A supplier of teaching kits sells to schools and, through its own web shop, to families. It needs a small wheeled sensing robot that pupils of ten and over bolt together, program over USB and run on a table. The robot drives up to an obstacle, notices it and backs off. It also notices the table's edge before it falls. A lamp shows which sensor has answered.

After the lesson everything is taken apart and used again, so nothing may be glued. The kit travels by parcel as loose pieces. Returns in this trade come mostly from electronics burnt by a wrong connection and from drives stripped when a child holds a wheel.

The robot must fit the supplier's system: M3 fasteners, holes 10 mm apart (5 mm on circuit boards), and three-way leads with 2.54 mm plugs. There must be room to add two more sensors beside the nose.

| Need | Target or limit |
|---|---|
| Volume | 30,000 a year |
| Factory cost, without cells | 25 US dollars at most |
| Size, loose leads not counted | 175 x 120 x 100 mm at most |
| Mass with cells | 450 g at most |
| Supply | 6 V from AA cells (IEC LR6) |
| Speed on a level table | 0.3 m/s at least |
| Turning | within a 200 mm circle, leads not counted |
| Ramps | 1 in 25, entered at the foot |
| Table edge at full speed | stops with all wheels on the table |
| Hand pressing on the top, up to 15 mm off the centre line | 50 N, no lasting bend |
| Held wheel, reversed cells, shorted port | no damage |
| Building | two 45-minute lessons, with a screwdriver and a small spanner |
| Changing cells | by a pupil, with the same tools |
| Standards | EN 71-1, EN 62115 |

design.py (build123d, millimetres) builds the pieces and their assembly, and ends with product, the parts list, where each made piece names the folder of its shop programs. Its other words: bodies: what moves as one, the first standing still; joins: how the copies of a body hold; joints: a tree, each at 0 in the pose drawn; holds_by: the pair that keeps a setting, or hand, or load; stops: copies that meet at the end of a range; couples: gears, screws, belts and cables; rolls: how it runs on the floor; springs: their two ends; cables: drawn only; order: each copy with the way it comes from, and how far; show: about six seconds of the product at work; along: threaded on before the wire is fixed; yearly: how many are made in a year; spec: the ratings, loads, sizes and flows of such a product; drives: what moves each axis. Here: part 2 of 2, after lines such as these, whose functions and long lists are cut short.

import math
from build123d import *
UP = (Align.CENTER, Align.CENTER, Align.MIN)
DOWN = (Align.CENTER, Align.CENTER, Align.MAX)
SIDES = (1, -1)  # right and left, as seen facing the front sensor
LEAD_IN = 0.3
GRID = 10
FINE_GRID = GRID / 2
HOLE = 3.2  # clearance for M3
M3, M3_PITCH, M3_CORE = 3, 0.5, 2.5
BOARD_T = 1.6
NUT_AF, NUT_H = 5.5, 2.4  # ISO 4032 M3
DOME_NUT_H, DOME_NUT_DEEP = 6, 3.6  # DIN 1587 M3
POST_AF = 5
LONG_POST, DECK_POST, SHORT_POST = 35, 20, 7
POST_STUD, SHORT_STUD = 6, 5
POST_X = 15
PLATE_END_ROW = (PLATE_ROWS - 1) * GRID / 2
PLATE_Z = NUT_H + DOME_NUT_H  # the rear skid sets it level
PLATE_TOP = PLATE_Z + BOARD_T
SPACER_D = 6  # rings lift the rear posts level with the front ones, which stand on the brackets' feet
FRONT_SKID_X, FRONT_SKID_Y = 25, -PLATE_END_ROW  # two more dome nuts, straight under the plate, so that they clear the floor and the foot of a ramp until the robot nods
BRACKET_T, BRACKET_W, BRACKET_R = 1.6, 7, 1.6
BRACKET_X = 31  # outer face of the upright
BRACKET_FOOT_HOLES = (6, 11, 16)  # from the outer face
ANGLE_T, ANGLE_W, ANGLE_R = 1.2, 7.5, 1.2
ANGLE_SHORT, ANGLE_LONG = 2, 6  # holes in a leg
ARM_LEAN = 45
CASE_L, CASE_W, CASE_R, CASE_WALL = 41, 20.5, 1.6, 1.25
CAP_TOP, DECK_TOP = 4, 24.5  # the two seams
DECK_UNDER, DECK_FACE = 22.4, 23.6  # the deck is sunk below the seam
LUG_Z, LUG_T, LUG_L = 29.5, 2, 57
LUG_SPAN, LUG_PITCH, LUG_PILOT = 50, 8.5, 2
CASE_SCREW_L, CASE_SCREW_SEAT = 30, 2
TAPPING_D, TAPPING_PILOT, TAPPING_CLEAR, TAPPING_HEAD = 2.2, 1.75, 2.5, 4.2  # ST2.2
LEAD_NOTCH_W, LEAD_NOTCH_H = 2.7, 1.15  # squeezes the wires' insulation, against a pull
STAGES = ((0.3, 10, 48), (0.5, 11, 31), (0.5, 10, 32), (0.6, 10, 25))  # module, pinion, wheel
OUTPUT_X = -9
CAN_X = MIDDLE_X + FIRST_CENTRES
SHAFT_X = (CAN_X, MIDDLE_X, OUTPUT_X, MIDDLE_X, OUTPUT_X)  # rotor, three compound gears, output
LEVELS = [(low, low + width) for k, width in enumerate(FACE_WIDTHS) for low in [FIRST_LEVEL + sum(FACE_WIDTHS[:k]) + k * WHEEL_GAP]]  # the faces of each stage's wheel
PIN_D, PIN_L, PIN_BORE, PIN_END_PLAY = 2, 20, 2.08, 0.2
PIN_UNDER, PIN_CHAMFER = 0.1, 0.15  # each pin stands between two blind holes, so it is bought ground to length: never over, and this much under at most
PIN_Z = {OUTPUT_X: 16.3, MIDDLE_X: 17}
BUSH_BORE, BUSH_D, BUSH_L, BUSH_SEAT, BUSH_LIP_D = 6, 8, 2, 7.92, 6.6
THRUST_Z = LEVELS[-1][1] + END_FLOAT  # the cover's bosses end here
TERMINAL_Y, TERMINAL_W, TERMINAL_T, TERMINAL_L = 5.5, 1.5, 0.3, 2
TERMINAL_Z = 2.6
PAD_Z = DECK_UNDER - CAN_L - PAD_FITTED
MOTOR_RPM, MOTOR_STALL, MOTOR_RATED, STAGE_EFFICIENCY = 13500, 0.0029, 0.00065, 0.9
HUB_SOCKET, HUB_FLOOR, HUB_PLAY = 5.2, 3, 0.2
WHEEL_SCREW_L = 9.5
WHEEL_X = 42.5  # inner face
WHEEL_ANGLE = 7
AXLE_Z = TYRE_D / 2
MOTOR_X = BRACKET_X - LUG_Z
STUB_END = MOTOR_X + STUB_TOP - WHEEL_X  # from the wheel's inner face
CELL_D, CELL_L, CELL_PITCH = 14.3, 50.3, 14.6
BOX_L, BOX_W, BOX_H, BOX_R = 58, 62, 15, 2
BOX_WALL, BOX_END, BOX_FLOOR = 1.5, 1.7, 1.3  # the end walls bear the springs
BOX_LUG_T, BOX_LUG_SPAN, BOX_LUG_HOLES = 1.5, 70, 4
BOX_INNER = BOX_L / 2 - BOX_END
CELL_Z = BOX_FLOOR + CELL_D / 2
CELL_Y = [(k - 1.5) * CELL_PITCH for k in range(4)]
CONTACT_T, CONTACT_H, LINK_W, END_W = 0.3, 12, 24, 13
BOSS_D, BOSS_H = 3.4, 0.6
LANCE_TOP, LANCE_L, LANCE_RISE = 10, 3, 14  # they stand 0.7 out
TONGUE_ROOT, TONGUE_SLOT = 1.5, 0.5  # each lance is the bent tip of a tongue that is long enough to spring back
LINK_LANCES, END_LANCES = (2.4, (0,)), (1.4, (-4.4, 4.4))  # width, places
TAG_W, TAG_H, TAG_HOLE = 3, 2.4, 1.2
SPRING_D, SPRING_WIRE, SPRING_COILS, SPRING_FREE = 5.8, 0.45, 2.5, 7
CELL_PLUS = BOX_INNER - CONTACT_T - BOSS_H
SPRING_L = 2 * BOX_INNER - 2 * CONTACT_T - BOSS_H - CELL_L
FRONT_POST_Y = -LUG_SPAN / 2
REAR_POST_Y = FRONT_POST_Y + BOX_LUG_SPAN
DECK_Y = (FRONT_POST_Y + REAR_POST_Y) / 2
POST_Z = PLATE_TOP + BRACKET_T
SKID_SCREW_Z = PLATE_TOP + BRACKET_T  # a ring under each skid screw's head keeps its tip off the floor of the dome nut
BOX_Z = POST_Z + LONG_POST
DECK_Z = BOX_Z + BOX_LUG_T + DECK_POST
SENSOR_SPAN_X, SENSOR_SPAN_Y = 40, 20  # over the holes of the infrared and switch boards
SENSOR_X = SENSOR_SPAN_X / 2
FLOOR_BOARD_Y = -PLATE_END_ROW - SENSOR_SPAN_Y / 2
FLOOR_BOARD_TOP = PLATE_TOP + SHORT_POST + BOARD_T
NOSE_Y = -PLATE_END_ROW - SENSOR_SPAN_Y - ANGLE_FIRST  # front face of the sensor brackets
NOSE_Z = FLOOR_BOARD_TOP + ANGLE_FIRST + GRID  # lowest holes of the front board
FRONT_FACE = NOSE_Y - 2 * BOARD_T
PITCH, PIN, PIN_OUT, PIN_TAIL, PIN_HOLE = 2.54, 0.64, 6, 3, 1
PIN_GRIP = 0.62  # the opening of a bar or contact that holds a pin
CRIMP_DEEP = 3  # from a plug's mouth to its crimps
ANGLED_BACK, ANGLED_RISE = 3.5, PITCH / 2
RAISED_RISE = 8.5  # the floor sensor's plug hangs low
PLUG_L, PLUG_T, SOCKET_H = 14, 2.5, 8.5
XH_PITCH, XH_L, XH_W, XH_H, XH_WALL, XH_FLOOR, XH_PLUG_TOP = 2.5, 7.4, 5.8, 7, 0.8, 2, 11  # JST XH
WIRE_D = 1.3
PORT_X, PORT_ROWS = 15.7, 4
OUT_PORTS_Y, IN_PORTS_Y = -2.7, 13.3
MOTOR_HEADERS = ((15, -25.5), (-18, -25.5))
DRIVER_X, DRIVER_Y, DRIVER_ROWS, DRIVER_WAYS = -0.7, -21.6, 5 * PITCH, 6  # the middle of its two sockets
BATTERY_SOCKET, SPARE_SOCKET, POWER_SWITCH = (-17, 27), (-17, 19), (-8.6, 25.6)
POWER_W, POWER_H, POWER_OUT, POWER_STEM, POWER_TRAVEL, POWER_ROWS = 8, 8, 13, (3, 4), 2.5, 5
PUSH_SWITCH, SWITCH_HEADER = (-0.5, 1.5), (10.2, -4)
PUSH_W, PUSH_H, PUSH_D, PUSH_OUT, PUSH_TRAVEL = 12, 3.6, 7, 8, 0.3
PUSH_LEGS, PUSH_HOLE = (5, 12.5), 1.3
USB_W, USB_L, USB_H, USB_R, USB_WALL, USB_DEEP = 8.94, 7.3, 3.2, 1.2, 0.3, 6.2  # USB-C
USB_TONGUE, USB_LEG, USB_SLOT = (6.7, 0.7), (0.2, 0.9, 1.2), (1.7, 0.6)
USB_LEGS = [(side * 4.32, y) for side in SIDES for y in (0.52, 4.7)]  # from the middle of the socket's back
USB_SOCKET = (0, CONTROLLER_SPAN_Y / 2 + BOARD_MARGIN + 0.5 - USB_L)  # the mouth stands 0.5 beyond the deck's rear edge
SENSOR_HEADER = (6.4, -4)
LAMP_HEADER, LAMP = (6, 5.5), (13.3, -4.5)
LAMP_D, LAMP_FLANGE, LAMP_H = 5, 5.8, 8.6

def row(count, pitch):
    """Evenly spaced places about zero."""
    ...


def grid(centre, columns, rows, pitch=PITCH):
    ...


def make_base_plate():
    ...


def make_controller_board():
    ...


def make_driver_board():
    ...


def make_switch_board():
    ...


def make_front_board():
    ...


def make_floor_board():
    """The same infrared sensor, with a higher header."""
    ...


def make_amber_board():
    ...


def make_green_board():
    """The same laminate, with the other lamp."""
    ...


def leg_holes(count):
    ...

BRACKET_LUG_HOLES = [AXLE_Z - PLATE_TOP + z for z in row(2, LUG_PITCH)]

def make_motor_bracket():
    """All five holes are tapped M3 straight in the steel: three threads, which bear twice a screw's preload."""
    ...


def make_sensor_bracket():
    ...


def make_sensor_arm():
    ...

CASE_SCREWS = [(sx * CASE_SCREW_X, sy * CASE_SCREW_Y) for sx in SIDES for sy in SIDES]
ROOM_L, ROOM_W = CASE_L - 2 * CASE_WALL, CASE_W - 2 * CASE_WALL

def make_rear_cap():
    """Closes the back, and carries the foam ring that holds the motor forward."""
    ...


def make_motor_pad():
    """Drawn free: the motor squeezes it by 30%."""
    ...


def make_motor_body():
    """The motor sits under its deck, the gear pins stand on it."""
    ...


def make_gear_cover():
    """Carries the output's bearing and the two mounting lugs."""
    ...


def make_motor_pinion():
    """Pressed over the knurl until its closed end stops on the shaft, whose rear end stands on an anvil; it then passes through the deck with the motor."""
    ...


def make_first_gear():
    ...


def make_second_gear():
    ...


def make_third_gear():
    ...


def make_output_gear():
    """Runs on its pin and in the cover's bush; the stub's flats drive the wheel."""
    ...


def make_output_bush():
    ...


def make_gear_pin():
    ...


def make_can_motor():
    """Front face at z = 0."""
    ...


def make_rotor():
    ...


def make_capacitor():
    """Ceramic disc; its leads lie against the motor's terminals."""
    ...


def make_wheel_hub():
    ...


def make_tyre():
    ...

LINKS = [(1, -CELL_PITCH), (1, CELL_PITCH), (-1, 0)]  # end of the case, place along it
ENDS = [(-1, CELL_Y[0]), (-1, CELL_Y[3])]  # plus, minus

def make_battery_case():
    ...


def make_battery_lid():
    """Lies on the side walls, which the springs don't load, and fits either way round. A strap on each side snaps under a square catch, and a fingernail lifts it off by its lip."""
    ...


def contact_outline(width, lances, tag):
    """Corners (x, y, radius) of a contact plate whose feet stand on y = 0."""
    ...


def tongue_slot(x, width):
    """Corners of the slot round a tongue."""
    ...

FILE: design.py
def contact_plate(width, bosses, lances, tag):
    """A boss meets a cell's plus or seats a spring; the lances snap into windows of the case."""
    corners, (lance_w, places) = contact_outline(width, lances, tag), lances
    with BuildPart() as plate:
        with BuildSketch() as outline:
            Polygon(*[c[:2] for c in corners], align=None)
            for x, y, radius in corners:
                fillet(outline.vertices().sort_by_distance((x, y, 0))[0], radius)
            for x in places:
                Polygon(*tongue_slot(x, lance_w), align=None, mode=Mode.SUBTRACT)
            with Locations(*[(x, LANCE_TOP - LANCE_L / 2) for x in places]):
                Rectangle(lance_w + TONGUE_SLOT, LANCE_L, mode=Mode.SUBTRACT)
            if tag:
                with Locations((0, CONTACT_H + TAG_H / 2)):
                    Circle(TAG_HOLE / 2, mode=Mode.SUBTRACT)
        extrude(amount=CONTACT_T)
        with Locations(*[(x, CELL_D / 2, 0) for x in bosses]):
            with Locations((0, 0, CONTACT_T)):
                Cone(BOSS_D / 2 + BOSS_H, BOSS_D / 2, BOSS_H, align=UP)
            Cone(BOSS_D / 2 + BOSS_H, BOSS_D / 2, BOSS_H, align=UP, mode=Mode.SUBTRACT)
        with Locations(*[Location((x, LANCE_TOP - LANCE_L, CONTACT_T / 2), (-LANCE_RISE, 0, 0)) for x in places]):
            with Locations((0, LANCE_L, 0)):
                Box(lance_w, LANCE_L + 0.05, CONTACT_T, align=(Align.CENTER, Align.MAX, Align.CENTER))
    return plate.part


def make_link_contact():
    return contact_plate(LINK_W, row(2, CELL_PITCH), LINK_LANCES, False)


def make_end_contact():
    return contact_plate(END_W, [0], END_LANCES, True)


def make_contact_spring():
    with BuildPart() as spring:
        Cylinder(SPRING_D / 2, SPRING_L, align=UP)
        Cylinder(SPRING_D / 2 - SPRING_WIRE, SPRING_L, align=UP, mode=Mode.SUBTRACT)
    return spring.part


def make_cell():
    with BuildPart() as cell:
        Cylinder(CELL_D / 2, CELL_L - 1.2, align=UP)
        chamfer(cell.faces().sort_by(Axis.Z)[-1].edges(), 0.4)
        Cylinder(2.55, CELL_L, align=UP)
    return cell.part


# ---------------------------------------------------------------- fasteners

def pan_screw(d, length, head_d, head_h, point):
    """Cross-recessed pan head on z = 0."""
    with BuildPart() as screw:
        with BuildSketch(Plane.XZ):
            with BuildLine():
                Polyline((head_d / 2, 0.45 * head_h), (head_d / 2, 0), (d / 2, 0), (d / 2, point[1] - length), (point[0] / 2, -length), (0, -length), (0, head_h), (0.28 * head_d, head_h))
                SagittaArc((0.28 * head_d, head_h), (head_d / 2, 0.45 * head_h), 0.1 * head_h)
            make_face()
        revolve(axis=Axis.Z)
        with BuildSketch(Plane.XZ.offset(-0.06 * head_d)):
            Polygon((-0.27 * head_d, head_h), (-0.08 * head_d, 0.3 * head_h), (0.08 * head_d, 0.3 * head_h), (0.27 * head_d, head_h), align=None)
        wings = extrude(amount=0.12 * head_d, mode=Mode.SUBTRACT)
        add(wings.rotate(Axis.Z, 90), mode=Mode.SUBTRACT)
    return screw.part


def make_screw():
    return pan_screw(M3, 6, 5.6, 2.4, (2.3, 0.35))


def make_long_screw():
    return pan_screw(M3, 8, 5.6, 2.4, (2.3, 0.35))


def make_case_screw():
    return pan_screw(TAPPING_D, CASE_SCREW_L, TAPPING_HEAD, 1.8, (0.4, 1.8))


def make_wheel_screw():
    return pan_screw(TAPPING_D, WHEEL_SCREW_L, TAPPING_HEAD, 1.8, (0.4, 1.8))


def hexagon(across, height):
    """Hexagon bar with its corners turned off at both ends."""
    with BuildPart() as bar:
        Cylinder(0.59 * across, height, align=UP)
        chamfer(bar.edges().filter_by(GeomType.CIRCLE), 0.08 * across)
        with BuildSketch():
            RegularPolygon(across / 2, 6, major_radius=False)
        extrude(amount=height, mode=Mode.INTERSECT)
    return bar.part


def make_nut():
    with BuildPart() as nut:
        add(hexagon(NUT_AF, NUT_H))
        Cylinder(M3 / 2, NUT_H, align=UP, mode=Mode.SUBTRACT)
    return nut.part


def make_dome_nut():
    dome = 2.6
    with BuildPart() as nut:
        Cylinder(dome, DOME_NUT_H - dome, align=UP)
        with Locations((0, 0, DOME_NUT_H - dome)):
            Sphere(dome, arc_size1=0, align=UP)
        add(hexagon(NUT_AF, NUT_H))
        Cylinder(M3 / 2, DOME_NUT_DEEP, align=UP, mode=Mode.SUBTRACT)
    return nut.part


def make_spacer():
    with BuildPart() as ring:
        Cylinder(SPACER_D / 2, BRACKET_T, align=UP)
        Cylinder(HOLE / 2, BRACKET_T, align=UP, mode=Mode.SUBTRACT)
    return ring.part


def standoff(length, stud):
    """Tapped from z = 0, with its stud on top."""
    with BuildPart() as post:
        add(hexagon(POST_AF, length))
        with Locations((0, 0, length)):
            Cylinder(M3 / 2, stud, align=UP)
        chamfer(post.faces().sort_by(Axis.Z)[-1].edges(), LEAD_IN)
        Cylinder(M3 / 2, stud + 0.5, align=UP, mode=Mode.SUBTRACT)
    return post.part


def make_long_standoff():
    return standoff(LONG_POST, POST_STUD)


def make_deck_standoff():
    return standoff(DECK_POST, POST_STUD)


def make_short_standoff():
    return standoff(SHORT_POST, SHORT_STUD)


# ---------------------------------------------------------------- connectors, switches and lamps; each stands on its board at z = 0

def header_pins(columns, rows, side=PIN):
    with BuildPart() as pins:
        with Locations(*[(x, y, -PIN_TAIL) for x, y in grid((0, 0), columns, rows)]):
            Box(side, side, PIN_TAIL + PITCH + PIN_OUT, align=UP)
    return pins.part


def header_bar(columns, rows):
    with BuildPart() as bar:
        Box(columns * PITCH, rows * PITCH, PITCH, align=UP)
        chamfer(bar.edges().filter_by(Axis.Z), LEAD_IN)
        add(header_pins(columns, rows, PIN_GRIP), mode=Mode.SUBTRACT)
    return bar.part


def make_port_header():
    return header_bar(3, PORT_ROWS)


def make_port_pins():
    return header_pins(3, PORT_ROWS)


def make_motor_header():
    return header_bar(2, 1)


def make_motor_pins():
    return header_pins(2, 1)


def make_driver_header():
    return header_bar(DRIVER_WAYS, 1)


def make_driver_pins():
    return header_pins(DRIVER_WAYS, 1)


def angled_pins(rise):
    """Three pins that rise from the board and point along +y."""
    with BuildPart() as pins:
        with GridLocations(PITCH, 0, 3, 1):
            with Locations((0, 0, -PIN_TAIL)):
                Box(PIN, PIN, PIN_TAIL + rise + PIN / 2, align=UP)
            with Locations((0, 0, rise)):
                Box(PIN, ANGLED_BACK + PITCH + PIN_OUT, PIN, align=(Align.CENTER, Align.MIN, Align.CENTER))
        fillet(pins.edges().filter_by(Axis.X).group_by(Axis.Z)[-1].group_by(Axis.Y)[0], 0.9 * PIN)
    return pins.part


def angled_bar(rise):
    with BuildPart() as bar:
        with Locations((0, ANGLED_BACK + PITCH / 2, 0)):
            Box(3 * PITCH, PITCH, rise + PITCH / 2, align=UP)
        chamfer(bar.edges().filter_by(Axis.Y), LEAD_IN)
        with Locations(*[(x, ANGLED_BACK + PITCH / 2, rise) for x in row(3, PITCH)]):
            Box(PIN_GRIP, PITCH, PIN_GRIP, mode=Mode.SUBTRACT)
    return bar.part


def make_angled_header():
    return angled_bar(ANGLED_RISE)


def make_angled_pins():
    return angled_pins(ANGLED_RISE)


def make_raised_header():
    return angled_bar(RAISED_RISE)


def make_raised_pins():
    return angled_pins(RAISED_RISE)


def make_driver_socket():
    with BuildPart() as socket:
        Box(DRIVER_WAYS * PITCH, PITCH, SOCKET_H, align=UP)
        with GridLocations(PITCH, 0, DRIVER_WAYS, 1):
            Box(PIN, PIN, PIN_TAIL, align=DOWN)
            with Locations((0, 0, SOCKET_H)):
                Box(PIN_GRIP, PIN_GRIP, PIN_OUT + 0.5, align=DOWN, mode=Mode.SUBTRACT)
    return socket.part


def crimp_housing(ways):
    """Pushed on the pins from z = 0; the wires leave at the top."""
    with BuildPart() as plug:
        Box(ways * PITCH, PLUG_T, PLUG_L, align=UP)
        with GridLocations(PITCH, 0, ways, 1):
            Box(PIN_GRIP, PIN_GRIP, PIN_OUT + 0.5, align=UP, mode=Mode.SUBTRACT)
            with Locations((0, 0, PLUG_L)):
                Box(1.7, 1.7, CRIMP_DEEP, align=DOWN, mode=Mode.SUBTRACT)
            with Locations((0, PLUG_T / 2, 5)):  # windows of the contacts' latches
                Box(1.4, 0.8, 2.5, mode=Mode.SUBTRACT)
    return plug.part


def make_lead_plug():
    return crimp_housing(3)


def make_motor_plug():
    return crimp_housing(2)


def make_power_socket():
    with BuildPart() as socket:
        Box(XH_W, XH_L, XH_H, align=UP)
        with Locations((0, 0, XH_FLOOR)):
            Box(XH_W - 2 * XH_WALL, XH_L - 2 * XH_WALL, XH_H, align=UP, mode=Mode.SUBTRACT)
            with Locations((-XH_W / 2, 0, 1)):  # keyway
                Box(3 * XH_WALL, 1.5, XH_H, align=UP, mode=Mode.SUBTRACT)
        with Locations(*[(0, y, -PIN_TAIL) for y in row(2, XH_PITCH)]):
            Box(PIN, PIN, PIN_TAIL + XH_H - 1, align=UP)
    return socket.part


def make_usb_socket():
    """Its back stands at y = 0, its mouth faces +y."""
    with BuildPart() as socket:
        with BuildSketch(Plane.XZ):
            with Locations((0, USB_H / 2)):
                RectangleRounded(USB_W, USB_H, USB_R)
        extrude(amount=-USB_L)
        with BuildSketch(Plane.XZ.offset(-USB_L)):
            with Locations((0, USB_H / 2)):
                RectangleRounded(USB_W - 2 * USB_WALL, USB_H - 2 * USB_WALL, USB_R - USB_WALL)
                Rectangle(*USB_TONGUE, mode=Mode.SUBTRACT)
        extrude(amount=USB_DEEP, mode=Mode.SUBTRACT)
        with Locations(*[(x, y, -USB_LEG[2]) for x, y in USB_LEGS]):
            Box(USB_LEG[0], USB_LEG[1], USB_LEG[2] + USB_H / 2, align=UP)
    return socket.part


def make_battery_plug():
    with BuildPart() as plug:
        with Locations((0, 0, XH_FLOOR)):
            Box(XH_W - 2 * XH_WALL, XH_L - 2 * XH_WALL, XH_PLUG_TOP - XH_FLOOR, align=UP)
            with Locations((XH_WALL - XH_W / 2, 0, 1.5)):  # key
                Box(2 * XH_WALL, 1.3, XH_PLUG_TOP - XH_FLOOR - 1.5, align=UP)
        with Locations((0, 0, XH_PLUG_TOP)):
            Box(XH_W, XH_L, 1, align=DOWN)
        with GridLocations(0, XH_PITCH, 1, 2):
            Box(PIN_GRIP, PIN_GRIP, XH_H - 0.5, align=UP, mode=Mode.SUBTRACT)
            with Locations((0, 0, XH_PLUG_TOP)):
                Box(2, 1.7, CRIMP_DEEP, align=DOWN, mode=Mode.SUBTRACT)
    return plug.part


def make_power_switch():
    with BuildPart() as switch:
        Box(POWER_W, POWER_W, POWER_H, align=UP)
        chamfer(switch.faces().sort_by(Axis.Z)[-1].edges(), LEAD_IN)
        with Locations((0, 0, POWER_H)):
            Box(POWER_STEM[0] + 0.2, POWER_STEM[1] + 0.2, 1, align=DOWN, mode=Mode.SUBTRACT)
        with Locations((0, 0, POWER_H - 0.75)):
            Box(POWER_STEM[0] + 1.2, POWER_STEM[1] + 1.2, POWER_TRAVEL + 1, align=DOWN, mode=Mode.SUBTRACT)
        with GridLocations(PITCH, POWER_ROWS, 3, 2):
            Box(PIN, PIN / 2, PIN_TAIL, align=DOWN)
    return switch.part


def make_power_stem():
    with BuildPart() as stem:
        with Locations((0, 0, POWER_H - 1.75)):
            Box(POWER_STEM[0] + 1, POWER_STEM[1] + 1, 1, align=UP)
            Box(*POWER_STEM, POWER_OUT - POWER_H + 1.75, align=UP)
        chamfer(stem.faces().sort_by(Axis.Z)[-1].edges(), LEAD_IN)
    return stem.part


def make_push_switch():
    with BuildPart() as switch:
        Box(PUSH_W, PUSH_W, PUSH_H, align=UP)
        chamfer(switch.edges().filter_by(Axis.Z), LEAD_IN)
        with Locations((0, 0, PUSH_H)):
            with GridLocations(PUSH_W - 3, PUSH_W - 3, 2, 2):  # staked studs
                Cylinder(0.8, 0.4, align=UP)
            Cylinder(PUSH_D / 2 + 0.1, 1, align=DOWN, mode=Mode.SUBTRACT)
        with Locations((0, 0, PUSH_H - 0.5)):
            Cylinder(PUSH_D / 2 + 0.7, PUSH_TRAVEL + 0.8, align=DOWN, mode=Mode.SUBTRACT)
        with Locations((0, 0, -PIN_TAIL)):
            with GridLocations(*PUSH_LEGS, 2, 2):
                Box(0.9, 0.6, PIN_TAIL + 1.5, align=UP)
    return switch.part


def make_push_button():
    with BuildPart() as button:
        with Locations((0, 0, PUSH_H - 1.3)):
            Cylinder(PUSH_D / 2 + 0.6, 0.8, align=UP)
            Cylinder(PUSH_D / 2, PUSH_OUT - PUSH_H + 1.3, align=UP)
        chamfer(button.faces().sort_by(Axis.Z)[-1].edges(), LEAD_IN)
        with Locations((0, 0, PUSH_OUT)):
            Cylinder(0.9, 2, align=DOWN, mode=Mode.SUBTRACT)
    return button.part


def make_lamp():
    with BuildPart() as lamp:
        Cylinder(LAMP_D / 2, LAMP_H - LAMP_D / 2, align=UP)
        with Locations((0, 0, LAMP_H - LAMP_D / 2)):
            Sphere(LAMP_D / 2, arc_size1=0, align=UP)
        Cylinder(LAMP_FLANGE / 2, 1, align=UP)
        with GridLocations(PITCH, 0, 2, 1):
            Box(0.5, 0.5, PIN_TAIL, align=DOWN)
    return lamp.part


# ---------------------------------------------------------------- places

def frame(origin, x_dir, z_dir):
    return Location(Plane(origin=origin, x_dir=x_dir, z_dir=z_dir))


def facing(origin, z_dir):
    """A round piece with its z axis along z_dir."""
    return Location(Plane(origin=origin, z_dir=z_dir))


ABOVE, BELOW, FRONT, REAR = (0, 0, 1), (0, 0, -1), (0, -1, 0), (0, 1, 0)
MOTORS = [frame((side * MOTOR_X, 0, AXLE_Z), REAR, (side, 0, 0)) for side in SIDES]
WHEELS = [motor * Pos(OUTPUT_X, 0, WHEEL_X - MOTOR_X) * Rot(0, 0, WHEEL_ANGLE) for motor in MOTORS]
RATIOS = [-wheel / pinion for _, pinion, wheel in STAGES]
REDUCTION = math.prod(RATIOS)


def on_shaft(k, z=0.0):
    """Both places of the k-th turning part of the train, in mesh with the wheels as they stand."""
    return [motor * Pos(SHAFT_X[k], 0, z) * Rot(0, 0, WHEEL_ANGLE * math.prod(RATIOS[k:])) for motor in MOTORS]


BRACKETS = [(side, y) for side in SIDES for y in row(2, LUG_SPAN)]
POSTS = [(side * POST_X, y) for y in (FRONT_POST_Y, REAR_POST_Y) for side in SIDES]
BOX = Pos(0, DECK_Y, BOX_Z)
CELL_WAYS = (-1, 1, -1, 1)  # the end toward which each cell's plus points
CONTROLLER = Pos(0, DECK_Y, DECK_Z)
DRIVER = CONTROLLER * Pos(DRIVER_X, DRIVER_Y, BOARD_T + SOCKET_H + PITCH)
SWITCH_BOARD = Pos(0, FRONT_POST_Y - SENSOR_SPAN_Y / 2, DECK_Z + BOARD_T) * Rot(0, 0, 180)
FLOOR_BOARD = frame((0, FLOOR_BOARD_Y, FLOOR_BOARD_TOP), (1, 0, 0), BELOW)
FRONT_BOARD = frame((0, NOSE_Y - BOARD_T, NOSE_Z + SENSOR_SPAN_Y / 2), (1, 0, 0), FRONT)
LAMP_BOARDS = [frame((side * SENSOR_X, NOSE_Y, NOSE_Z + FINE_GRID), (side, 0, 0), FRONT) for side in SIDES]
ARM_BOLTS = [(side * SENSOR_X, NOSE_Z + SENSOR_SPAN_Y) for side in SIDES]
ARM_FACE = FRONT_FACE - SHORT_POST - ANGLE_T
ARMS = [Pos(x, ARM_FACE, z) * Rot(0, math.copysign(ARM_LEAN, x), 0) * Pos(0, 0, leg_holes(ANGLE_SHORT)[-1]) * Rot(180, 0, 0) for x, z in ARM_BOLTS]


def on_board(board, at, turn=0):
    return board * Pos(*at, BOARD_T) * Rot(0, 0, turn)


def on_wall(end, y):
    """A contact plate against an end wall of the battery case."""
    return BOX * frame((end * BOX_INNER, y, BOX_FLOOR), (0, -end, 0), (-end, 0, 0))


def on_angled(header, rise):
    return header * Pos(0, ANGLED_BACK + PITCH, rise) * Rot(-90, 0, 0)


PORT_HEADERS = [on_board(CONTROLLER, (PORT_X, y)) for y in (OUT_PORTS_Y, IN_PORTS_Y)]
MOTOR_HEADER_PLACES = [on_board(CONTROLLER, at) for at in MOTOR_HEADERS]
DRIVER_HEADERS = [DRIVER * Pos(0, y) * Rot(180, 0, 0) for y in row(2, DRIVER_ROWS)]
ANGLED_HEADERS = [on_board(FRONT_BOARD, SENSOR_HEADER), *[on_board(board, LAMP_HEADER, -90) for board in LAMP_BOARDS], on_board(SWITCH_BOARD, SWITCH_HEADER)]
RAISED_HEADER = on_board(FLOOR_BOARD, SENSOR_HEADER)
PORT_PLUGS = [header * Pos(0, y, PITCH) for header in PORT_HEADERS for y in row(PORT_ROWS, PITCH)[:2]]  # amber lamp, green lamp, front sensor, floor sensor
FAR_PLUGS = [*[on_angled(ANGLED_HEADERS[k], ANGLED_RISE) for k in (1, 2, 0)], on_angled(RAISED_HEADER, RAISED_RISE)]
MOTOR_PLUGS = [header * Pos(0, 0, PITCH) for header in MOTOR_HEADER_PLACES]
BATTERY_PLUG = on_board(CONTROLLER, BATTERY_SOCKET)
POWER, PUSH = on_board(CONTROLLER, POWER_SWITCH), on_board(SWITCH_BOARD, PUSH_SWITCH)


if __name__ == "__main__":
    screw, long_screw, nut, dome_nut, spacer = make_screw(), make_long_screw(), make_nut(), make_dome_nut(), make_spacer()
    short_standoff, lamp, power_socket = make_short_standoff(), make_lamp(), make_power_socket()

    def copies(piece, places):
        return [place * piece for place in places]

    assembly = Compound(children=[
        Pos(0, 0, PLATE_Z) * make_base_plate(),  # Base plate-1
        *copies(spacer, [Pos(side * POST_X, REAR_POST_Y, PLATE_TOP) for side in SIDES]),  # Spacer
        Pos(0, PLATE_END_ROW, SKID_SCREW_Z) * long_screw,  # Long screw-1
        facing((0, PLATE_END_ROW, PLATE_Z), BELOW) * nut,  # Nut-1
        facing((0, PLATE_END_ROW, DOME_NUT_H), BELOW) * dome_nut,  # Skid nut-1

        *copies(make_motor_body(), MOTORS),  # Motor body
        *copies(make_gear_cover(), MOTORS),  # Gear cover
        *copies(make_output_bush(), [motor * Pos(OUTPUT_X, 0, THRUST_Z) for motor in MOTORS]),  # Output bush
        *copies(make_rear_cap(), MOTORS),  # Rear cap
        *copies(make_can_motor(), [motor * Pos(CAN_X, 0, DECK_UNDER) for motor in MOTORS]),  # Can motor
        *copies(make_rotor(), on_shaft(0, DECK_UNDER)),  # Rotor
        *copies(make_motor_pad(), [motor * Pos(CAN_X, 0, PAD_Z) for motor in MOTORS]),  # Motor pad
        *copies(make_capacitor(), [motor * Pos(CAN_X, 0, TERMINAL_Z) for motor in MOTORS]),  # Capacitor
        *copies(make_gear_pin(), [motor * Pos(x, 0, z) for motor in MOTORS for x, z in PIN_Z.items()]),  # Gear pin
        *copies(make_motor_pinion(), on_shaft(0)),  # Motor pinion
        *copies(make_first_gear(), on_shaft(1)),  # First gear
        *copies(make_second_gear(), on_shaft(2)),  # Second gear
        *copies(make_third_gear(), on_shaft(3)),  # Third gear
        *copies(make_output_gear(), on_shaft(4)),  # Output gear
        *copies(make_case_screw(), [motor * facing((x, y, CASE_SCREW_SEAT), BELOW) for motor in MOTORS for x, y in CASE_SCREWS]),  # Case screw
        *copies(make_motor_bracket(), [Pos(side * BRACKET_X, y, PLATE_TOP) * Rot(0, 0, -90 * side) for side, y in BRACKETS]),  # Motor bracket
        *copies(screw, [facing((side * (BRACKET_X + LUG_T), y, PLATE_TOP + z), (side, 0, 0)) for side, y in BRACKETS for z in BRACKET_LUG_HOLES]),  # Screw
        *copies(screw, [facing((side * (BRACKET_X - BRACKET_FOOT_HOLES[0]), y, PLATE_Z), BELOW) for side, y in BRACKETS]),  # Screw
        *copies(screw, [facing((side * POST_X, LUG_SPAN / 2, PLATE_Z), BELOW) for side in SIDES]),  # Screw

        *copies(make_wheel_hub(), WHEELS),  # Wheel hub
        *copies(make_tyre(), WHEELS),  # Tyre
        *copies(make_wheel_screw(), [wheel * Pos(0, 0, STUB_END + HUB_FLOOR) for wheel in WHEELS]),  # Wheel screw

        *copies(make_long_standoff(), [Pos(x, y, POST_Z) for x, y in POSTS]),  # Long standoff
        *copies(long_screw, [facing((x, y, PLATE_Z), BELOW) for x, y in POSTS]),  # Long screw
        *copies(short_standoff, [Pos(side * POST_X, -PLATE_END_ROW, PLATE_TOP) for side in SIDES]),  # Short standoff
        *copies(screw, [facing((side * POST_X, -PLATE_END_ROW, PLATE_Z), BELOW) for side in SIDES]),  # Screw

        FLOOR_BOARD * make_floor_board(),  # Floor board-1
        *copies(nut, [Pos(side * POST_X, -PLATE_END_ROW, FLOOR_BOARD_TOP) for side in SIDES]),  # Nut
        *copies(make_sensor_bracket(), [Pos(side * SENSOR_X, NOSE_Y, FLOOR_BOARD_TOP) * Rot(0, 0, 180) for side in SIDES]),  # Sensor bracket
        *copies(screw, [Pos(side * SENSOR_X, NOSE_Y + y, FLOOR_BOARD_TOP + ANGLE_T) for side in SIDES for y in leg_holes(ANGLE_SHORT)]),  # Screw
        *copies(nut, [facing((side * SENSOR_X, NOSE_Y + y, FLOOR_BOARD_TOP - BOARD_T), BELOW) for side in SIDES for y in leg_holes(ANGLE_SHORT)]),  # Nut

        FRONT_BOARD * make_front_board(),  # Front board-1
        LAMP_BOARDS[0] * make_amber_board(),  # Amber board-1
        LAMP_BOARDS[1] * make_green_board(),  # Green board-1
        on_board(LAMP_BOARDS[0], LAMP) * lamp,  # Amber lamp-1
        on_board(LAMP_BOARDS[1], LAMP) * lamp,  # Green lamp-1
        *copies(screw, [facing((side * SENSOR_X, NOSE_Y, NOSE_Z + GRID), REAR) for side in SIDES]),  # Screw
        *copies(nut, [facing((side * SENSOR_X, FRONT_FACE, NOSE_Z + GRID), FRONT) for side in SIDES]),  # Nut
        *copies(long_screw, [facing((side * SENSOR_X, NOSE_Y + ANGLE_T, NOSE_Z), REAR) for side in SIDES]),  # Long screw
        *copies(nut, [facing((side * SENSOR_X, FRONT_FACE, NOSE_Z), FRONT) for side in SIDES]),  # Nut
        *copies(short_standoff, [facing((x, FRONT_FACE, z), FRONT) for x, z in ARM_BOLTS]),  # Short standoff
        *copies(screw, [facing((x, FRONT_FACE + BOARD_T, z), REAR) for x, z in ARM_BOLTS]),  # Screw
        *copies(make_sensor_arm(), ARMS),  # Sensor arm
        *copies(nut, [facing((x, ARM_FACE, z), FRONT) for x, z in ARM_BOLTS]),  # Nut

        *copies(screw, [Pos(side * FRONT_SKID_X, FRONT_SKID_Y, SKID_SCREW_Z) for side in SIDES]),  # Screw
        *copies(spacer, [Pos(side * FRONT_SKID_X, FRONT_SKID_Y, PLATE_TOP) for side in SIDES]),  # Spacer
        Pos(0, PLATE_END_ROW, PLATE_TOP) * spacer,  # Spacer-5
        *copies(dome_nut, [facing((side * FRONT_SKID_X, FRONT_SKID_Y, PLATE_Z), BELOW) for side in SIDES]),  # Skid nut

        BOX * make_battery_case(),  # Battery case-1
        BOX * make_battery_lid(),  # Battery lid-1
        *copies(make_link_contact(), [on_wall(end, y) for end, y in LINKS]),  # Link contact
        *copies(make_end_contact(), [on_wall(end, y) for end, y in ENDS]),  # End contact
        *copies(make_contact_spring(), [BOX * facing((-way * (BOX_INNER - CONTACT_T), y, CELL_Z), (way, 0, 0)) for way, y in zip(CELL_WAYS, CELL_Y)]),  # Contact spring
        *copies(make_cell(), [BOX * facing((way * (CELL_PLUS - CELL_L), y, CELL_Z), (way, 0, 0)) for way, y in zip(CELL_WAYS, CELL_Y)]),  # Cell
        *copies(make_deck_standoff(), [Pos(x, y, BOX_Z + BOX_LUG_T) for x, y in POSTS]),  # Deck standoff

        CONTROLLER * make_controller_board(),  # Controller board-1
        SWITCH_BOARD * make_switch_board(),  # Switch board-1
        *copies(nut, [Pos(x, y, DECK_Z + BOARD_T * (2 if y == FRONT_POST_Y else 1)) for x, y in POSTS]),  # Nut
        DRIVER * make_driver_board(),  # Driver board-1
        *copies(make_driver_header(), DRIVER_HEADERS),  # Driver header
        *copies(make_driver_pins(), DRIVER_HEADERS),  # Driver pins
        *copies(make_driver_socket(), [on_board(CONTROLLER, (DRIVER_X, DRIVER_Y + y)) for y in row(2, DRIVER_ROWS)]),  # Driver socket
        *copies(make_port_header(), PORT_HEADERS),  # Port header
        *copies(make_port_pins(), PORT_HEADERS),  # Port pins
        *copies(make_motor_header(), MOTOR_HEADER_PLACES),  # Motor header
        *copies(make_motor_pins(), MOTOR_HEADER_PLACES),  # Motor pins
        *copies(make_angled_header(), ANGLED_HEADERS),  # Angled header
        *copies(make_angled_pins(), ANGLED_HEADERS),  # Angled pins
        RAISED_HEADER * make_raised_header(),  # Raised header-1
        RAISED_HEADER * make_raised_pins(),  # Raised pins-1
        BATTERY_PLUG * power_socket,  # Battery socket-1
        on_board(CONTROLLER, SPARE_SOCKET) * power_socket,  # Spare socket-1
        on_board(CONTROLLER, USB_SOCKET) * make_usb_socket(),  # USB socket-1
        POWER * make_power_switch(),  # Power switch-1
        POWER * make_power_stem(),  # Power stem-1
        PUSH * make_push_switch(),  # Push switch-1
        PUSH * make_push_button(),  # Push button-1
        *copies(make_lead_plug(), PORT_PLUGS + FAR_PLUGS),  # Lead plug
        *copies(make_motor_plug(), MOTOR_PLUGS),  # Motor plug
        BATTERY_PLUG * make_battery_plug(),  # Battery plug-1
    ])


# ---------------------------------------------------------------- leads

RED, BLACK, YELLOW = "#c8261e rubber", "black rubber", "#f0c020 rubber"
X, Y, Z = Vector(1, 0, 0), Vector(0, 1, 0), Vector(0, 0, 1)


def spot(place, x=0.0, y=0.0, z=0.0):
    return (place * Pos(x, y, z)).position


def axis_of(place):
    return spot(place, z=1) - place.position


def wire(finish, points, first, last):
    """One wire through the points, which leaves along first and arrives along last."""
    ways = [first, *[(b - a).normalized() + (c - b).normalized() for a, b, c in zip(points, points[1:], points[2:])], last]
    tidy = lambda v: [round(c, 2) for c in v]
    return {"d": WIRE_D, "finish": finish, "through": [["chassis", tidy(p), tidy(Vector(way).normalized())] for p, way in zip(points, ways)]}


def flat_lead(finishes, starts, first, course, ends, last):
    """Wires side by side along the course: (point, the way from the first wire to the last)."""
    middle = [starts[0], *[Vector(p) for p, _ in course], ends[0]]
    across = []
    for a, c, (_, way) in zip(middle, middle[2:], course):
        along = (c - a).normalized()
        across.append((Vector(way) - along * Vector(way).dot(along)).normalized())
    return [wire(finish, [start, *[p + way * shift for p, way in zip(middle[1:], across)], end], first, last)
            for finish, start, end, shift in zip(finishes, starts, ends, row(len(finishes), WIRE_D))]


def mouths(plug, ways, order=1):
    return [spot(plug, x, 0, PLUG_L - CRIMP_DEEP) for x in row(ways, PITCH)[::order]]


# From each lamp or sensor to its port: amber lamp, green lamp, front sensor, floor sensor
LEAD_COURSES = [
    [((59, -85, 50), -Z), ((73, -81, 62), X - Z), ((83, -68, 73), -Z), ((87, -50, 81), -Z), ((84, -29, 89), -Z), ((76, -13, 98), -X - Z), ((63, -1, 107), -Z - Y),
     ((46, 7, 112), -Z - Y), ((31, 8, 111), -Z - Y), ((20, 5, 104), -Y), ((16, 3.5, 94), -X)],
    [((-55, -80, 39), X + Z), ((-58, -71, 48), Z), ((-54, -58, 61), Z - Y), ((-42, -43, 79), Z - Y), ((-27, -28, 96), Z - Y), ((-11, -14, 108), Z), ((3, -3, 111), Z - Y),
     ((11, 5, 105), -X - Y), ((15, 7, 94), -X)],
    [((6.4, -84, 70), X), ((7, -81, 88), X), ((8, -76, 110), X), ((9, -72, 132), X), ((10, -66, 149), X), ((11, -54, 159), X - Z), ((12, -36, 157), X - 2 * Z),
     ((13, -17, 146), -Z - Y), ((14, 1, 126), -X - Y), ((15, 14, 104), -X - Y), ((15.7, 18.5, 94), -X)],
    [((6.4, -86, 13), X), ((7, -86.5, 19), X), ((8, -82, 25), X), ((11, -76, 31), X), ((16, -70, 40), X + Z), ((23, -62, 45), Z), ((31, -53, 52), Z), ((40, -44, 62), Z - X), ((42, -38, 72), -X),
     ((42, -30, 86), -X), ((39, -15, 95), -X), ((32, 3, 101), -X), ((23, 18, 100), -X), ((17, 22, 93), -X)],
]

def motor_lead(side, motor, plug):
    """From the terminals out through the cap's notch, forward under the battery, and up to the deck."""
    notch = CAP_TOP - LEAD_NOTCH_H / 2
    outside = {1: [(12, 30, 33), (18, 22, 42), (26, 10, 43), (30, -5, 44), (32, -20, 48), (31, -28, 57), (29, -30.5, 65), (27, -34, 75), (21, -32, 86), (16, -23, 90)],
               -1: [(-12, 30, 33), (-18, 22, 42), (-26, 10, 43), (-33, -4, 47), (-35, -14, 60), (-35, -19, 73), (-30, -20, 82), (-23, -18, 88.5)]}[side]
    wires = []
    for finish, pole, mouth in zip((RED, BLACK), SIDES, mouths(plug, 2)):
        inside = [spot(motor, CAN_X + TERMINAL_W / 2, pole * TERMINAL_Y, TERMINAL_Z), spot(motor, CAN_X + 5, pole * 2.6, TERMINAL_Z), spot(motor, ROOM_L / 2, pole * WIRE_D / 2, notch),
                  spot(motor, CASE_L / 2 + 3, pole * WIRE_D / 2, notch)]
        shift = Vector(-side * 0.7, 0, side * 0.7) * (pole * WIRE_D / 2)
        wires.append(wire(finish, [*inside, *[Vector(p) + shift for p in outside], mouth], inside[1] - inside[0], BELOW))
    return wires


def battery_lead(finish, contact, pole):
    """From a contact's tag along the case's left end, and up behind the deck."""
    tag = spot(contact, 0, CONTACT_H + TAG_H / 2 - 0.3)
    out = BOX_L / 2 + 6 + pole * WIRE_D / 2
    along = [(-out, tag.Y + 7, tag.Z), *[(-out, y, tag.Z) for y in (20, 36) if y > tag.Y + 10]]
    over = [(-28 - pole, 51, 66), (-20 - pole, 51.5, 76), (-17 - pole * 0.7, 46, 85), (-17 - pole * 0.7, 40, 87)]
    return wire(finish, [tag, tag - X * 2, *map(Vector, along + over), spot(BATTERY_PLUG, 0, -pole * XH_PITCH / 2, XH_PLUG_TOP - CRIMP_DEEP)], -X, BELOW)


# ---------------------------------------------------------------- product

def named(name, first, last=None):
    return [f"{name}-{k}" for k in range(first, (last or first) + 1)]


def put(names, way=None, travel=25):
    return {"put": [names] if isinstance(names, str) else names, **({"from": list(way), "travel": travel} if way else {})}


def made(folder, material, finish, **more):
    return {"folder": folder, "material": material, "finish": finish, **more}


def bought(name, material, finish, grams, **more):
    return {"bought": name, "material": material, "finish": finish, "grams": grams, **more}


def m3(male, start, end):
    return {"male": male, "d": M3, "pitch": M3_PITCH, "from": list(start), "to": list(end)}


def bought_standoff(length, stud, grams):
    return bought(f"male-female hexagon standoff M3 x {length} + {stud}, {POST_AF} across flats, nickel-plated brass", "brass", "nickel", grams,
                  threads=[m3(False, (0, 0, 0), (0, 0, stud + 0.5)), m3(True, (0, 0, length), (0, 0, length + stud))])


def bought_header(piece, name, pins):
    return {f"{piece} header": bought(f"square-pin strip, {name}", "PBT-GF30", "black plastic", 0.02 * pins), f"{piece} pins": bought(f"square-pin strip, {name}", "brass", "nickel", 0.04 * pins)}


TRAIN = ("rotor", "first gear", "second gear", "third gear", "wheel")
GEARS = ("Motor pinion", "First gear", "Second gear", "Third gear", "Output gear")
HANDS = ((1, "right", 1), (2, "left", -1))  # copy, name, side
CAN_MOTOR = "small brushed DC motor 030, 6 V, 13500 rpm, 1 A and 2.9 mN m stalled, knurled shaft, open at the rear bearing"
POWER_SWITCH_NAME = "self-locking push switch, two poles, 8 mm body, 3 x 4 stem, 30 V 0.1 A"
PUSH_SWITCH_NAME = "tactile switch 12 x 12 x 8, through-hole, 2.5 N"
SPRUNG = ("Link contact-1", "Link contact-3", "Link contact-2", "End contact-2")  # at each cell's minus
GEARING = REDUCTION * STAGE_EFFICIENCY ** len(STAGES)


def gearmotor_steps(k, side):
    out, back = (side, 0, 0), (-side, 0, 0)
    return [put(f"Motor body-{k}"), put(named("Gear pin", 2 * k - 1, 2 * k), out), put(f"@motor {k}", back, 35),
            *[put(f"{gear}-{k}", out) for gear in GEARS[1:]], put(f"@cover {k}", out), put(f"@cap {k}", back), put(named("Case screw", 4 * k - 3, 4 * k), back, 35),
            put(named("Motor bracket", 2 * k - 1, 2 * k), back, 40), put(named("Screw", 4 * k - 3, 4 * k), out)]


def header(piece, k):
    return [f"{piece} header-{k}", f"{piece} pins-{k}"]


SOLDERED = {
    "Controller board-1": [header("Port", 1), header("Port", 2), header("Motor", 1), header("Motor", 2), ["Driver socket-1"], ["Driver socket-2"],
                           ["Battery socket-1"], ["Spare socket-1"], ["USB socket-1"], ["Power stem-1", "Power switch-1"]],
    "Driver board-1": [header("Driver", 1), header("Driver", 2)],
    "Switch board-1": [header("Angled", 4), ["Push button-1", "Push switch-1"]],
    "Floor board-1": [header("Raised", 1)],
    "Front board-1": [header("Angled", 1)],
    "Amber board-1": [header("Angled", 2), ["Amber lamp-1"]],
    "Green board-1": [header("Angled", 3), ["Green lamp-1"]],
}


def board_group(name, board, way):
    return {"group": name, "steps": [put(board), *[put(part, way, 15) for part in SOLDERED[board]]]}


product = {
    "name": "Two-wheel infrared sensing robot from a classroom construction kit",
    "yearly": 30000,
    "pieces": {
        "Base plate": made("base_plate", "FR4", "black plastic"),
        "Motor bracket": made("motor_bracket", "structural steel S355", "nickel", threads=[*[m3(False, (0, -y, 0), (0, -y, BRACKET_T)) for y in BRACKET_FOOT_HOLES],
                                                                              *[m3(False, (0, 0, z), (0, -BRACKET_T, z)) for z in BRACKET_LUG_HOLES]]),
        "Sensor bracket": made("sensor_bracket", "aluminium 5052-H32", "aluminium"),
        "Sensor arm": made("sensor_arm", "aluminium 5052-H32", "aluminium"),
        "Motor body": made("motor_body", "ABS", "black plastic"),
        "Gear cover": made("gear_cover", "ABS", "black plastic"),
        "Rear cap": made("rear_cap", "ABS", "black plastic"),
        "Motor pad": made("motor_pad", "foam", "black rubber"),
        "Motor pinion": made("motor_pinion", "PA6", "white plastic"),
        "First gear": made("first_gear", "acetal (POM)", "white plastic"),
        "Second gear": made("second_gear", "PA6", "white plastic"),
        "Third gear": made("third_gear", "acetal (POM)", "white plastic"),
        "Output gear": made("output_gear", "PA6-GF30", "#3c3ca8 plastic"),
        "Wheel hub": made("wheel_hub", "ABS", "white plastic"),
        "Tyre": made("tyre", "rubber NR", "black rubber"),
        "Battery case": made("battery_case", "ABS", "black plastic"),
        "Battery lid": made("battery_lid", "ABS", "black plastic"),
        "Link contact": made("link_contact", "brass C260", "nickel"),
        "End contact": made("end_contact", "brass C260", "nickel"),
        "Contact spring": made("contact_spring", "spring steel", "nickel"),
        "Controller board": made("controller_board", "FR4", "black plastic"),
        "Driver board": made("driver_board", "FR4", "black plastic"),
        "Switch board": made("switch_board", "FR4", "black plastic"),
        "Front board": made("front_board", "FR4", "black plastic"),
        "Floor board": made("floor_board", "FR4", "black plastic"),
        "Amber board": made("amber_board", "FR4", "black plastic"),
        "Green board": made("green_board", "FR4", "black plastic"),
        "Can motor": bought(CAN_MOTOR, "steel", "zinc steel", 8),
        "Rotor": bought(CAN_MOTOR, "steel", "steel", 3),
        "Capacitor": bought("ceramic disc capacitor 100 nF 50 V", "ceramic", "#c8781e plastic", 0.1),
        "Gear pin": bought(f"hardened and ground steel precision pin, {PIN_D} x {PIN_L} mm, m6, length +0/-{PIN_UNDER}, both ends chamfered {PIN_CHAMFER}", "bearing steel 100Cr6", "steel", 0.5),
        "Output bush": bought(f"oil-filled sintered bronze sleeve, bore {BUSH_BORE}, outside {BUSH_D}, {BUSH_L} long", "sintered bronze", "brass", 0.4),
        "Case screw": {"bought": f"TAPPING {TAPPING_D}x{CASE_SCREW_L}"},
        "Wheel screw": {"bought": f"TAPPING {TAPPING_D}x{WHEEL_SCREW_L}"},
        "Screw": {"bought": "ISO7045 M3x6", "finish": "zinc steel"},
        "Long screw": {"bought": "ISO7045 M3x8", "finish": "zinc steel"},
        "Nut": {"bought": "ISO4032 M3", "finish": "zinc steel"},
        "Skid nut": {"bought": "DIN1587 M3", "finish": "nickel"},
        "Long standoff": bought_standoff(LONG_POST, POST_STUD, 6.3),
        "Deck standoff": bought_standoff(DECK_POST, POST_STUD, 3.6),
        "Short standoff": bought_standoff(SHORT_POST, SHORT_STUD, 1.2),
        "Spacer": bought(f"spacer ring {HOLE} x {SPACER_D} x {BRACKET_T}, nickel-plated brass", "brass", "nickel", 0.3),
        "Cell": {"bought": "CELL AA", "grams": 23},  # alkaline
        **bought_header("Port", "4 rows of 3 at 2.54 mm, upright, 3 A", 3 * PORT_ROWS),
        **bought_header("Motor", "2 ways at 2.54 mm, upright, 3 A", 2),
        **bought_header("Driver", "6 ways at 2.54 mm, upright, 3 A", DRIVER_WAYS),
        **bought_header("Angled", "3 ways at 2.54 mm, bent flat, 3 A", 3),
        **bought_header("Raised", "3 ways at 2.54 mm, bent 8.5 mm over the board, 3 A", 3),
        "Driver socket": bought("socket strip, 6 ways at 2.54 mm, 8.5 mm high, 3 A", "PBT-GF30", "black plastic", 0.5),
        "Lead plug": bought("crimp housing with contacts 1x3, 2.54 mm pitch, 3 A", "PA6", "black plastic", 0.5),
        "Motor plug": bought("crimp housing with contacts 1x2, 2.54 mm pitch, 3 A", "PA6", "black plastic", 0.35),
        "Battery socket": bought("JST XH board socket, 2 poles, 3 A, white", "PA6", "white plastic", 0.3),
        "Spare socket": bought("JST XH board socket, 2 poles, 3 A, red", "PA6", "#d8323c plastic", 0.3),
        "USB socket": bought("USB-C board socket, 16 poles, USB 2.0, lying flat, four shell legs", "steel", "nickel", 0.7),
        "Battery plug": bought("JST XH plug with contacts, 2 poles, 3 A", "PA6", "white plastic", 0.3),
        "Power switch": bought(POWER_SWITCH_NAME, "PA6", "black plastic", 0.84),
        "Power stem": bought(POWER_SWITCH_NAME, "acetal (POM)", "white plastic", 0.11),
        "Push switch": bought(PUSH_SWITCH_NAME, "PA6", "black plastic", 1),
        "Push button": bought(PUSH_SWITCH_NAME, "acetal (POM)", "black plastic", 0.3),
        "Amber lamp": bought("LED lamp 5 mm, amber, 2 V 20 mA", "epoxy", "#f58a14 plastic", 0.3),
        "Green lamp": bought("LED lamp 5 mm, green, 2.1 V 20 mA", "epoxy", "#2fb884 plastic", 0.3),
    },
    "bodies": {
        "chassis": ["Base plate-1"],
        **{f"{hand} wheel": [f"Output gear-{k}", f"Wheel hub-{k}", f"Tyre-{k}", f"Wheel screw-{k}"] for k, hand, _ in HANDS},
        **{f"{hand} {body}": [f"{gear}-{k}"] for k, hand, _ in HANDS for body, gear in zip(TRAIN[1:4], GEARS[1:4])},
        **{f"{hand} rotor": [f"Rotor-{k}", f"Motor pinion-{k}"] for k, hand, _ in HANDS},
        "power stem": ["Power stem-1"],
        "push button": ["Push button-1"],
    },
    # Gear pins and output bushes are only lightly pressed: each is captive between a shoulder and the cover or the output gear
    "joins": [
        *[[f"Gear pin-{n}", f"Motor body-{(n + 1) // 2}", "press"] for n in range(1, 5)],
        *[join for k in (1, 2) for join in ([f"Motor pinion-{k}", f"Rotor-{k}", "press"], [f"Capacitor-{k}", f"Can motor-{k}", "solder"], [f"Tyre-{k}", f"Wheel hub-{k}", "press"],
                                            [f"Output bush-{k}", f"Gear cover-{k}", "press"], [f"Driver pins-{k}", f"Driver socket-{k}", "press"], [f"Motor plug-{k}", f"Motor pins-{k}", "press"])],
        *[[contact, "Battery case-1", "snap"] for contact in [*named("Link contact", 1, 3), *named("End contact", 1, 2), "Battery lid-1"]],
        *[[f"Contact spring-{n}", contact, "solder"] for n, contact in enumerate(SPRUNG, 1)],
        *[[part[-1], board, "solder"] for board, parts in SOLDERED.items() for part in parts],
        *[[*part, "press"] for parts in SOLDERED.values() for part in parts if "pins" in part[-1]],
        *[[plug, pins, "press"] for plug, pins in zip(named("Lead plug", 1, 8), ["Port pins-1", "Port pins-1", "Port pins-2", "Port pins-2", "Angled pins-2", "Angled pins-3", "Angled pins-1", "Raised pins-1"])],
        ["Battery plug-1", "Battery socket-1", "press"],
    ],
    "joints": [
        *[{"name": f"{hand} {body}", "type": "hinge", "on": "chassis", "moves": f"{hand} {body}", "at": [side * (MOTOR_X + z), y, AXLE_Z], "axis": [1, 0, 0]}
          for _, hand, side in HANDS for body, y, z in list(zip(TRAIN, SHAFT_X, (DECK_UNDER, *[level[1] for level in LEVELS])))[::-1]],
        {"name": "power switch", "type": "slide", "on": "chassis", "moves": "power stem", "at": list(spot(POWER, z=POWER_H)), "axis": list(BELOW), "range": [0, POWER_TRAVEL],
         "holds_by": ["Power stem-1", "Power switch-1"]},
        {"name": "push switch", "type": "slide", "on": "chassis", "moves": "push button", "at": list(spot(PUSH, z=PUSH_H)), "axis": list(BELOW), "range": [0, PUSH_TRAVEL],
         "holds_by": ["Push button-1", "Push switch-1"]},
    ],
    "stops": [{"joint": joint, "at": at, "between": pair} for joint, travel, pair in (("power switch", POWER_TRAVEL, ["Power stem-1", "Power switch-1"]), ("push switch", PUSH_TRAVEL, ["Push button-1", "Push switch-1"]))
              for at in (0, travel)],
    "couples": [{"follows": f"{hand} {TRAIN[n]}", "drive": f"{hand} {TRAIN[n + 1]}", "ratio": RATIOS[n], "between": [f"{GEARS[n]}-{k}", f"{GEARS[n + 1]}-{k}"]}
                for k, hand, _ in HANDS for n in (3, 2, 1, 0)],
    "drives": [{"joint": f"{hand} wheel", "by": [f"Can motor-{k}", f"Rotor-{k}"], "rated": round(MOTOR_RATED * GEARING, 3), "peak": round(MOTOR_STALL * GEARING, 3),
                "speed": round(MOTOR_RPM / REDUCTION * 6), "brake": False} for k, hand, _ in HANDS],
    # The skids slide. The centre of mass lies 6 mm behind the axle, so the robot stands on the rear one. Braking, backing off or a finger on the deck nods it 3 degrees onto the front pair,
    # with the floor sensor's plug still 3.5 mm clear.
    "rolls": {"along": list(FRONT), "wheels": [[f"{hand} wheel", f"Tyre-{k}"] for k, hand, _ in HANDS]},
    "springs": [{"copy": f"Contact spring-{n + 1}", "from": ["chassis", list(spot(BOX, -way * (BOX_INNER - CONTACT_T), y, CELL_Z))],
                 "to": ["chassis", list(spot(BOX, way * (CELL_PLUS - CELL_L), y, CELL_Z))]} for n, (way, y) in enumerate(zip(CELL_WAYS, CELL_Y))],
    # 6 V, 1.9 A with both motors stalled and 2.7 A for 30 ms when both reverse: four AA cells, battery lead and plug, a 1.25 A resettable fuse, and two transistors back to back, which the power switch works
    # and which block reversed cells. That switch is the stop: it cuts both drives. The two servo ports lie on this rail, and the red socket behind a diode, so that a battery plugged in there feeds nothing.
    # 5 V, 0.1 A: a regulator behind a 7.2 V step-up converter, which rides through the motors' dips, for the processor, the serial chip, the sensors and the lamps.
    # USB: the socket's data lines go to the serial chip, which only senses the cable's 5 V. Two 5.1 kOhm resistors from its CC pins to 0 V tell the computer that a device is there.
    # Each motor (1 A stalled): two MOSFET half bridges on the driver, its socket, a 0.3 A resettable fuse of its own, a motor header and a red and black lead of 0.2 mm2.
    # Like inputs short the motor and so slow it; there are no holding brakes and no encoders.
    # Amber and green lamp: output ports 1 and 2. Front and floor sensor: input ports 1 and 2. Each by a black (0 V), red (5 V) and yellow (signal) lead.
    # The push switch's board is a spare input of this build: its header stands empty, and takes the same lead.
    "cables": [
        *[one for far, port, course in zip(FAR_PLUGS, PORT_PLUGS, LEAD_COURSES)
          for one in flat_lead((BLACK, RED, YELLOW), mouths(far, 3), axis_of(far), course, mouths(port, 3, -1), BELOW)],
        *[one for side, motor, plug in zip(SIDES, MOTORS, MOTOR_PLUGS) for one in motor_lead(side, motor, plug)],
        *[battery_lead(finish, on_wall(*end), pole) for finish, end, pole in zip((RED, BLACK), ENDS, SIDES)],
    ],
    # To change the cells, the deck's four nuts come off and the deck is laid aside on its leads; the lid then unclips.
    "order": [
        *[{"group": f"cover {k}", "steps": [put(f"Gear cover-{k}"), put(f"Output bush-{k}", (-side, 0, 0))]} for k, _, side in HANDS],
        *[{"group": f"cap {k}", "steps": [put(f"Rear cap-{k}"), put(f"Motor pad-{k}", (side, 0, 0))]} for k, _, side in HANDS],
        *[{"group": f"motor {k}", "steps": [put([f"Can motor-{k}", f"Rotor-{k}"]), put(f"Motor pinion-{k}", (side, 0, 0)), put(f"Capacitor-{k}", (-side, 0, 0))]} for k, _, side in HANDS],
        *[{"group": f"{hand} gearmotor", "steps": gearmotor_steps(k, side)} for k, hand, side in HANDS],
        *[{"group": f"{hand} wheel", "steps": [put(f"Wheel hub-{k}"), put(f"Tyre-{k}", (-side, 0, 0))]} for k, hand, side in HANDS],
        board_group("controller", "Controller board-1", ABOVE), board_group("driver", "Driver board-1", BELOW), board_group("switch", "Switch board-1", ABOVE),
        board_group("floor board", "Floor board-1", BELOW), board_group("front board", "Front board-1", FRONT),
        board_group("amber board", "Amber board-1", FRONT), board_group("green board", "Green board-1", FRONT),
        {"group": "front sensor", "steps": [put("@front board"), put(["@amber board", "@green board"], REAR), put(named("Screw", 21, 22), REAR), put(named("Nut", 8, 9), FRONT),
                                            put(named("Screw", 23, 24), REAR), put(named("Short standoff", 3, 4), FRONT)]},
        {"group": "nose", "steps": [put("@floor board"), put(named("Sensor bracket", 1, 2), ABOVE), put(named("Screw", 17, 20), ABOVE), put(named("Nut", 4, 7), BELOW),
                                    put("@front sensor", FRONT), put(named("Long screw", 6, 7), REAR), put(named("Nut", 10, 11), FRONT)]},
        *[{"group": f"minus {n}", "steps": [put(contact), put(f"Contact spring-{n}", (way, 0, 0), 5)]} for n, (contact, way) in enumerate(zip(SPRUNG, CELL_WAYS), 1)],
        {"group": "battery", "steps": [put("Battery case-1"), put(["End contact-1", *[f"@minus {n}" for n in range(1, 5)]], ABOVE),
                                       *[put(cell, ABOVE) for cell in named("Cell", 1, 4)], put("Battery lid-1", ABOVE)]},
        put("Base plate-1"), put("Spacer-5", ABOVE), put("Long screw-1", ABOVE), put("Nut-1", BELOW), put("Skid nut-1", BELOW),
        put(named("Spacer", 3, 4), ABOVE), put(named("Screw", 25, 26), ABOVE), put(named("Skid nut", 2, 3), BELOW),
        put(["@right gearmotor", "@left gearmotor"], ABOVE, 40), put(named("Screw", 9, 14), BELOW),
        put(named("Long screw", 2, 5), BELOW), put(named("Spacer", 1, 2), ABOVE), put(named("Long standoff", 1, 4), ABOVE, 40),
        put(named("Screw", 15, 16), BELOW), put(named("Short standoff", 1, 2), ABOVE),
        *[step for k, hand, side in HANDS for step in (put(f"@{hand} wheel", (side, 0, 0)), put(f"Wheel screw-{k}", (side, 0, 0)))],
        put("@nose", ABOVE, 40), put(named("Nut", 2, 3), ABOVE),
        put("@battery", ABOVE, 40), put(named("Deck standoff", 1, 4), ABOVE),
        put("@controller", ABOVE), put("@switch", ABOVE), put(named("Nut", 14, 17), ABOVE), put("@driver", ABOVE),
        put(named("Sensor arm", 1, 2), FRONT, 70), put(named("Nut", 12, 13), FRONT),
        put([*named("Motor plug", 1, 2), "Battery plug-1"], ABOVE),
        *[put(f"Lead plug-{n + 1}", axis_of(plug), 15) for n, plug in enumerate(PORT_PLUGS + FAR_PLUGS)],
    ],
    "show": [
        {"move": {"power switch": POWER_TRAVEL}, "seconds": 0.4},
        {"move": {"power switch": 1.5}, "seconds": 0.3},
        {"move": {"roll": 250}, "seconds": 1.8},
        {"light": True, "seconds": 0.5},
        {"move": {"roll": 150}, "seconds": 1},
        {"move": {"roll": 380}, "seconds": 1.8},
    ],
    "spec": {"grams": 400, "volts": 6, "size": [105, 155, None],
             "loads": [{"on": "Controller board-1", "newtons": 50, "way": list(BELOW), "at": [POST_X, FRONT_POST_Y + 5, DECK_Z + BOARD_T]},  # a hand on the deck
                       {"joint": "right wheel", "newton_metres": round(MOTOR_STALL * GEARING, 3)}]},  # a wheel held fast
}
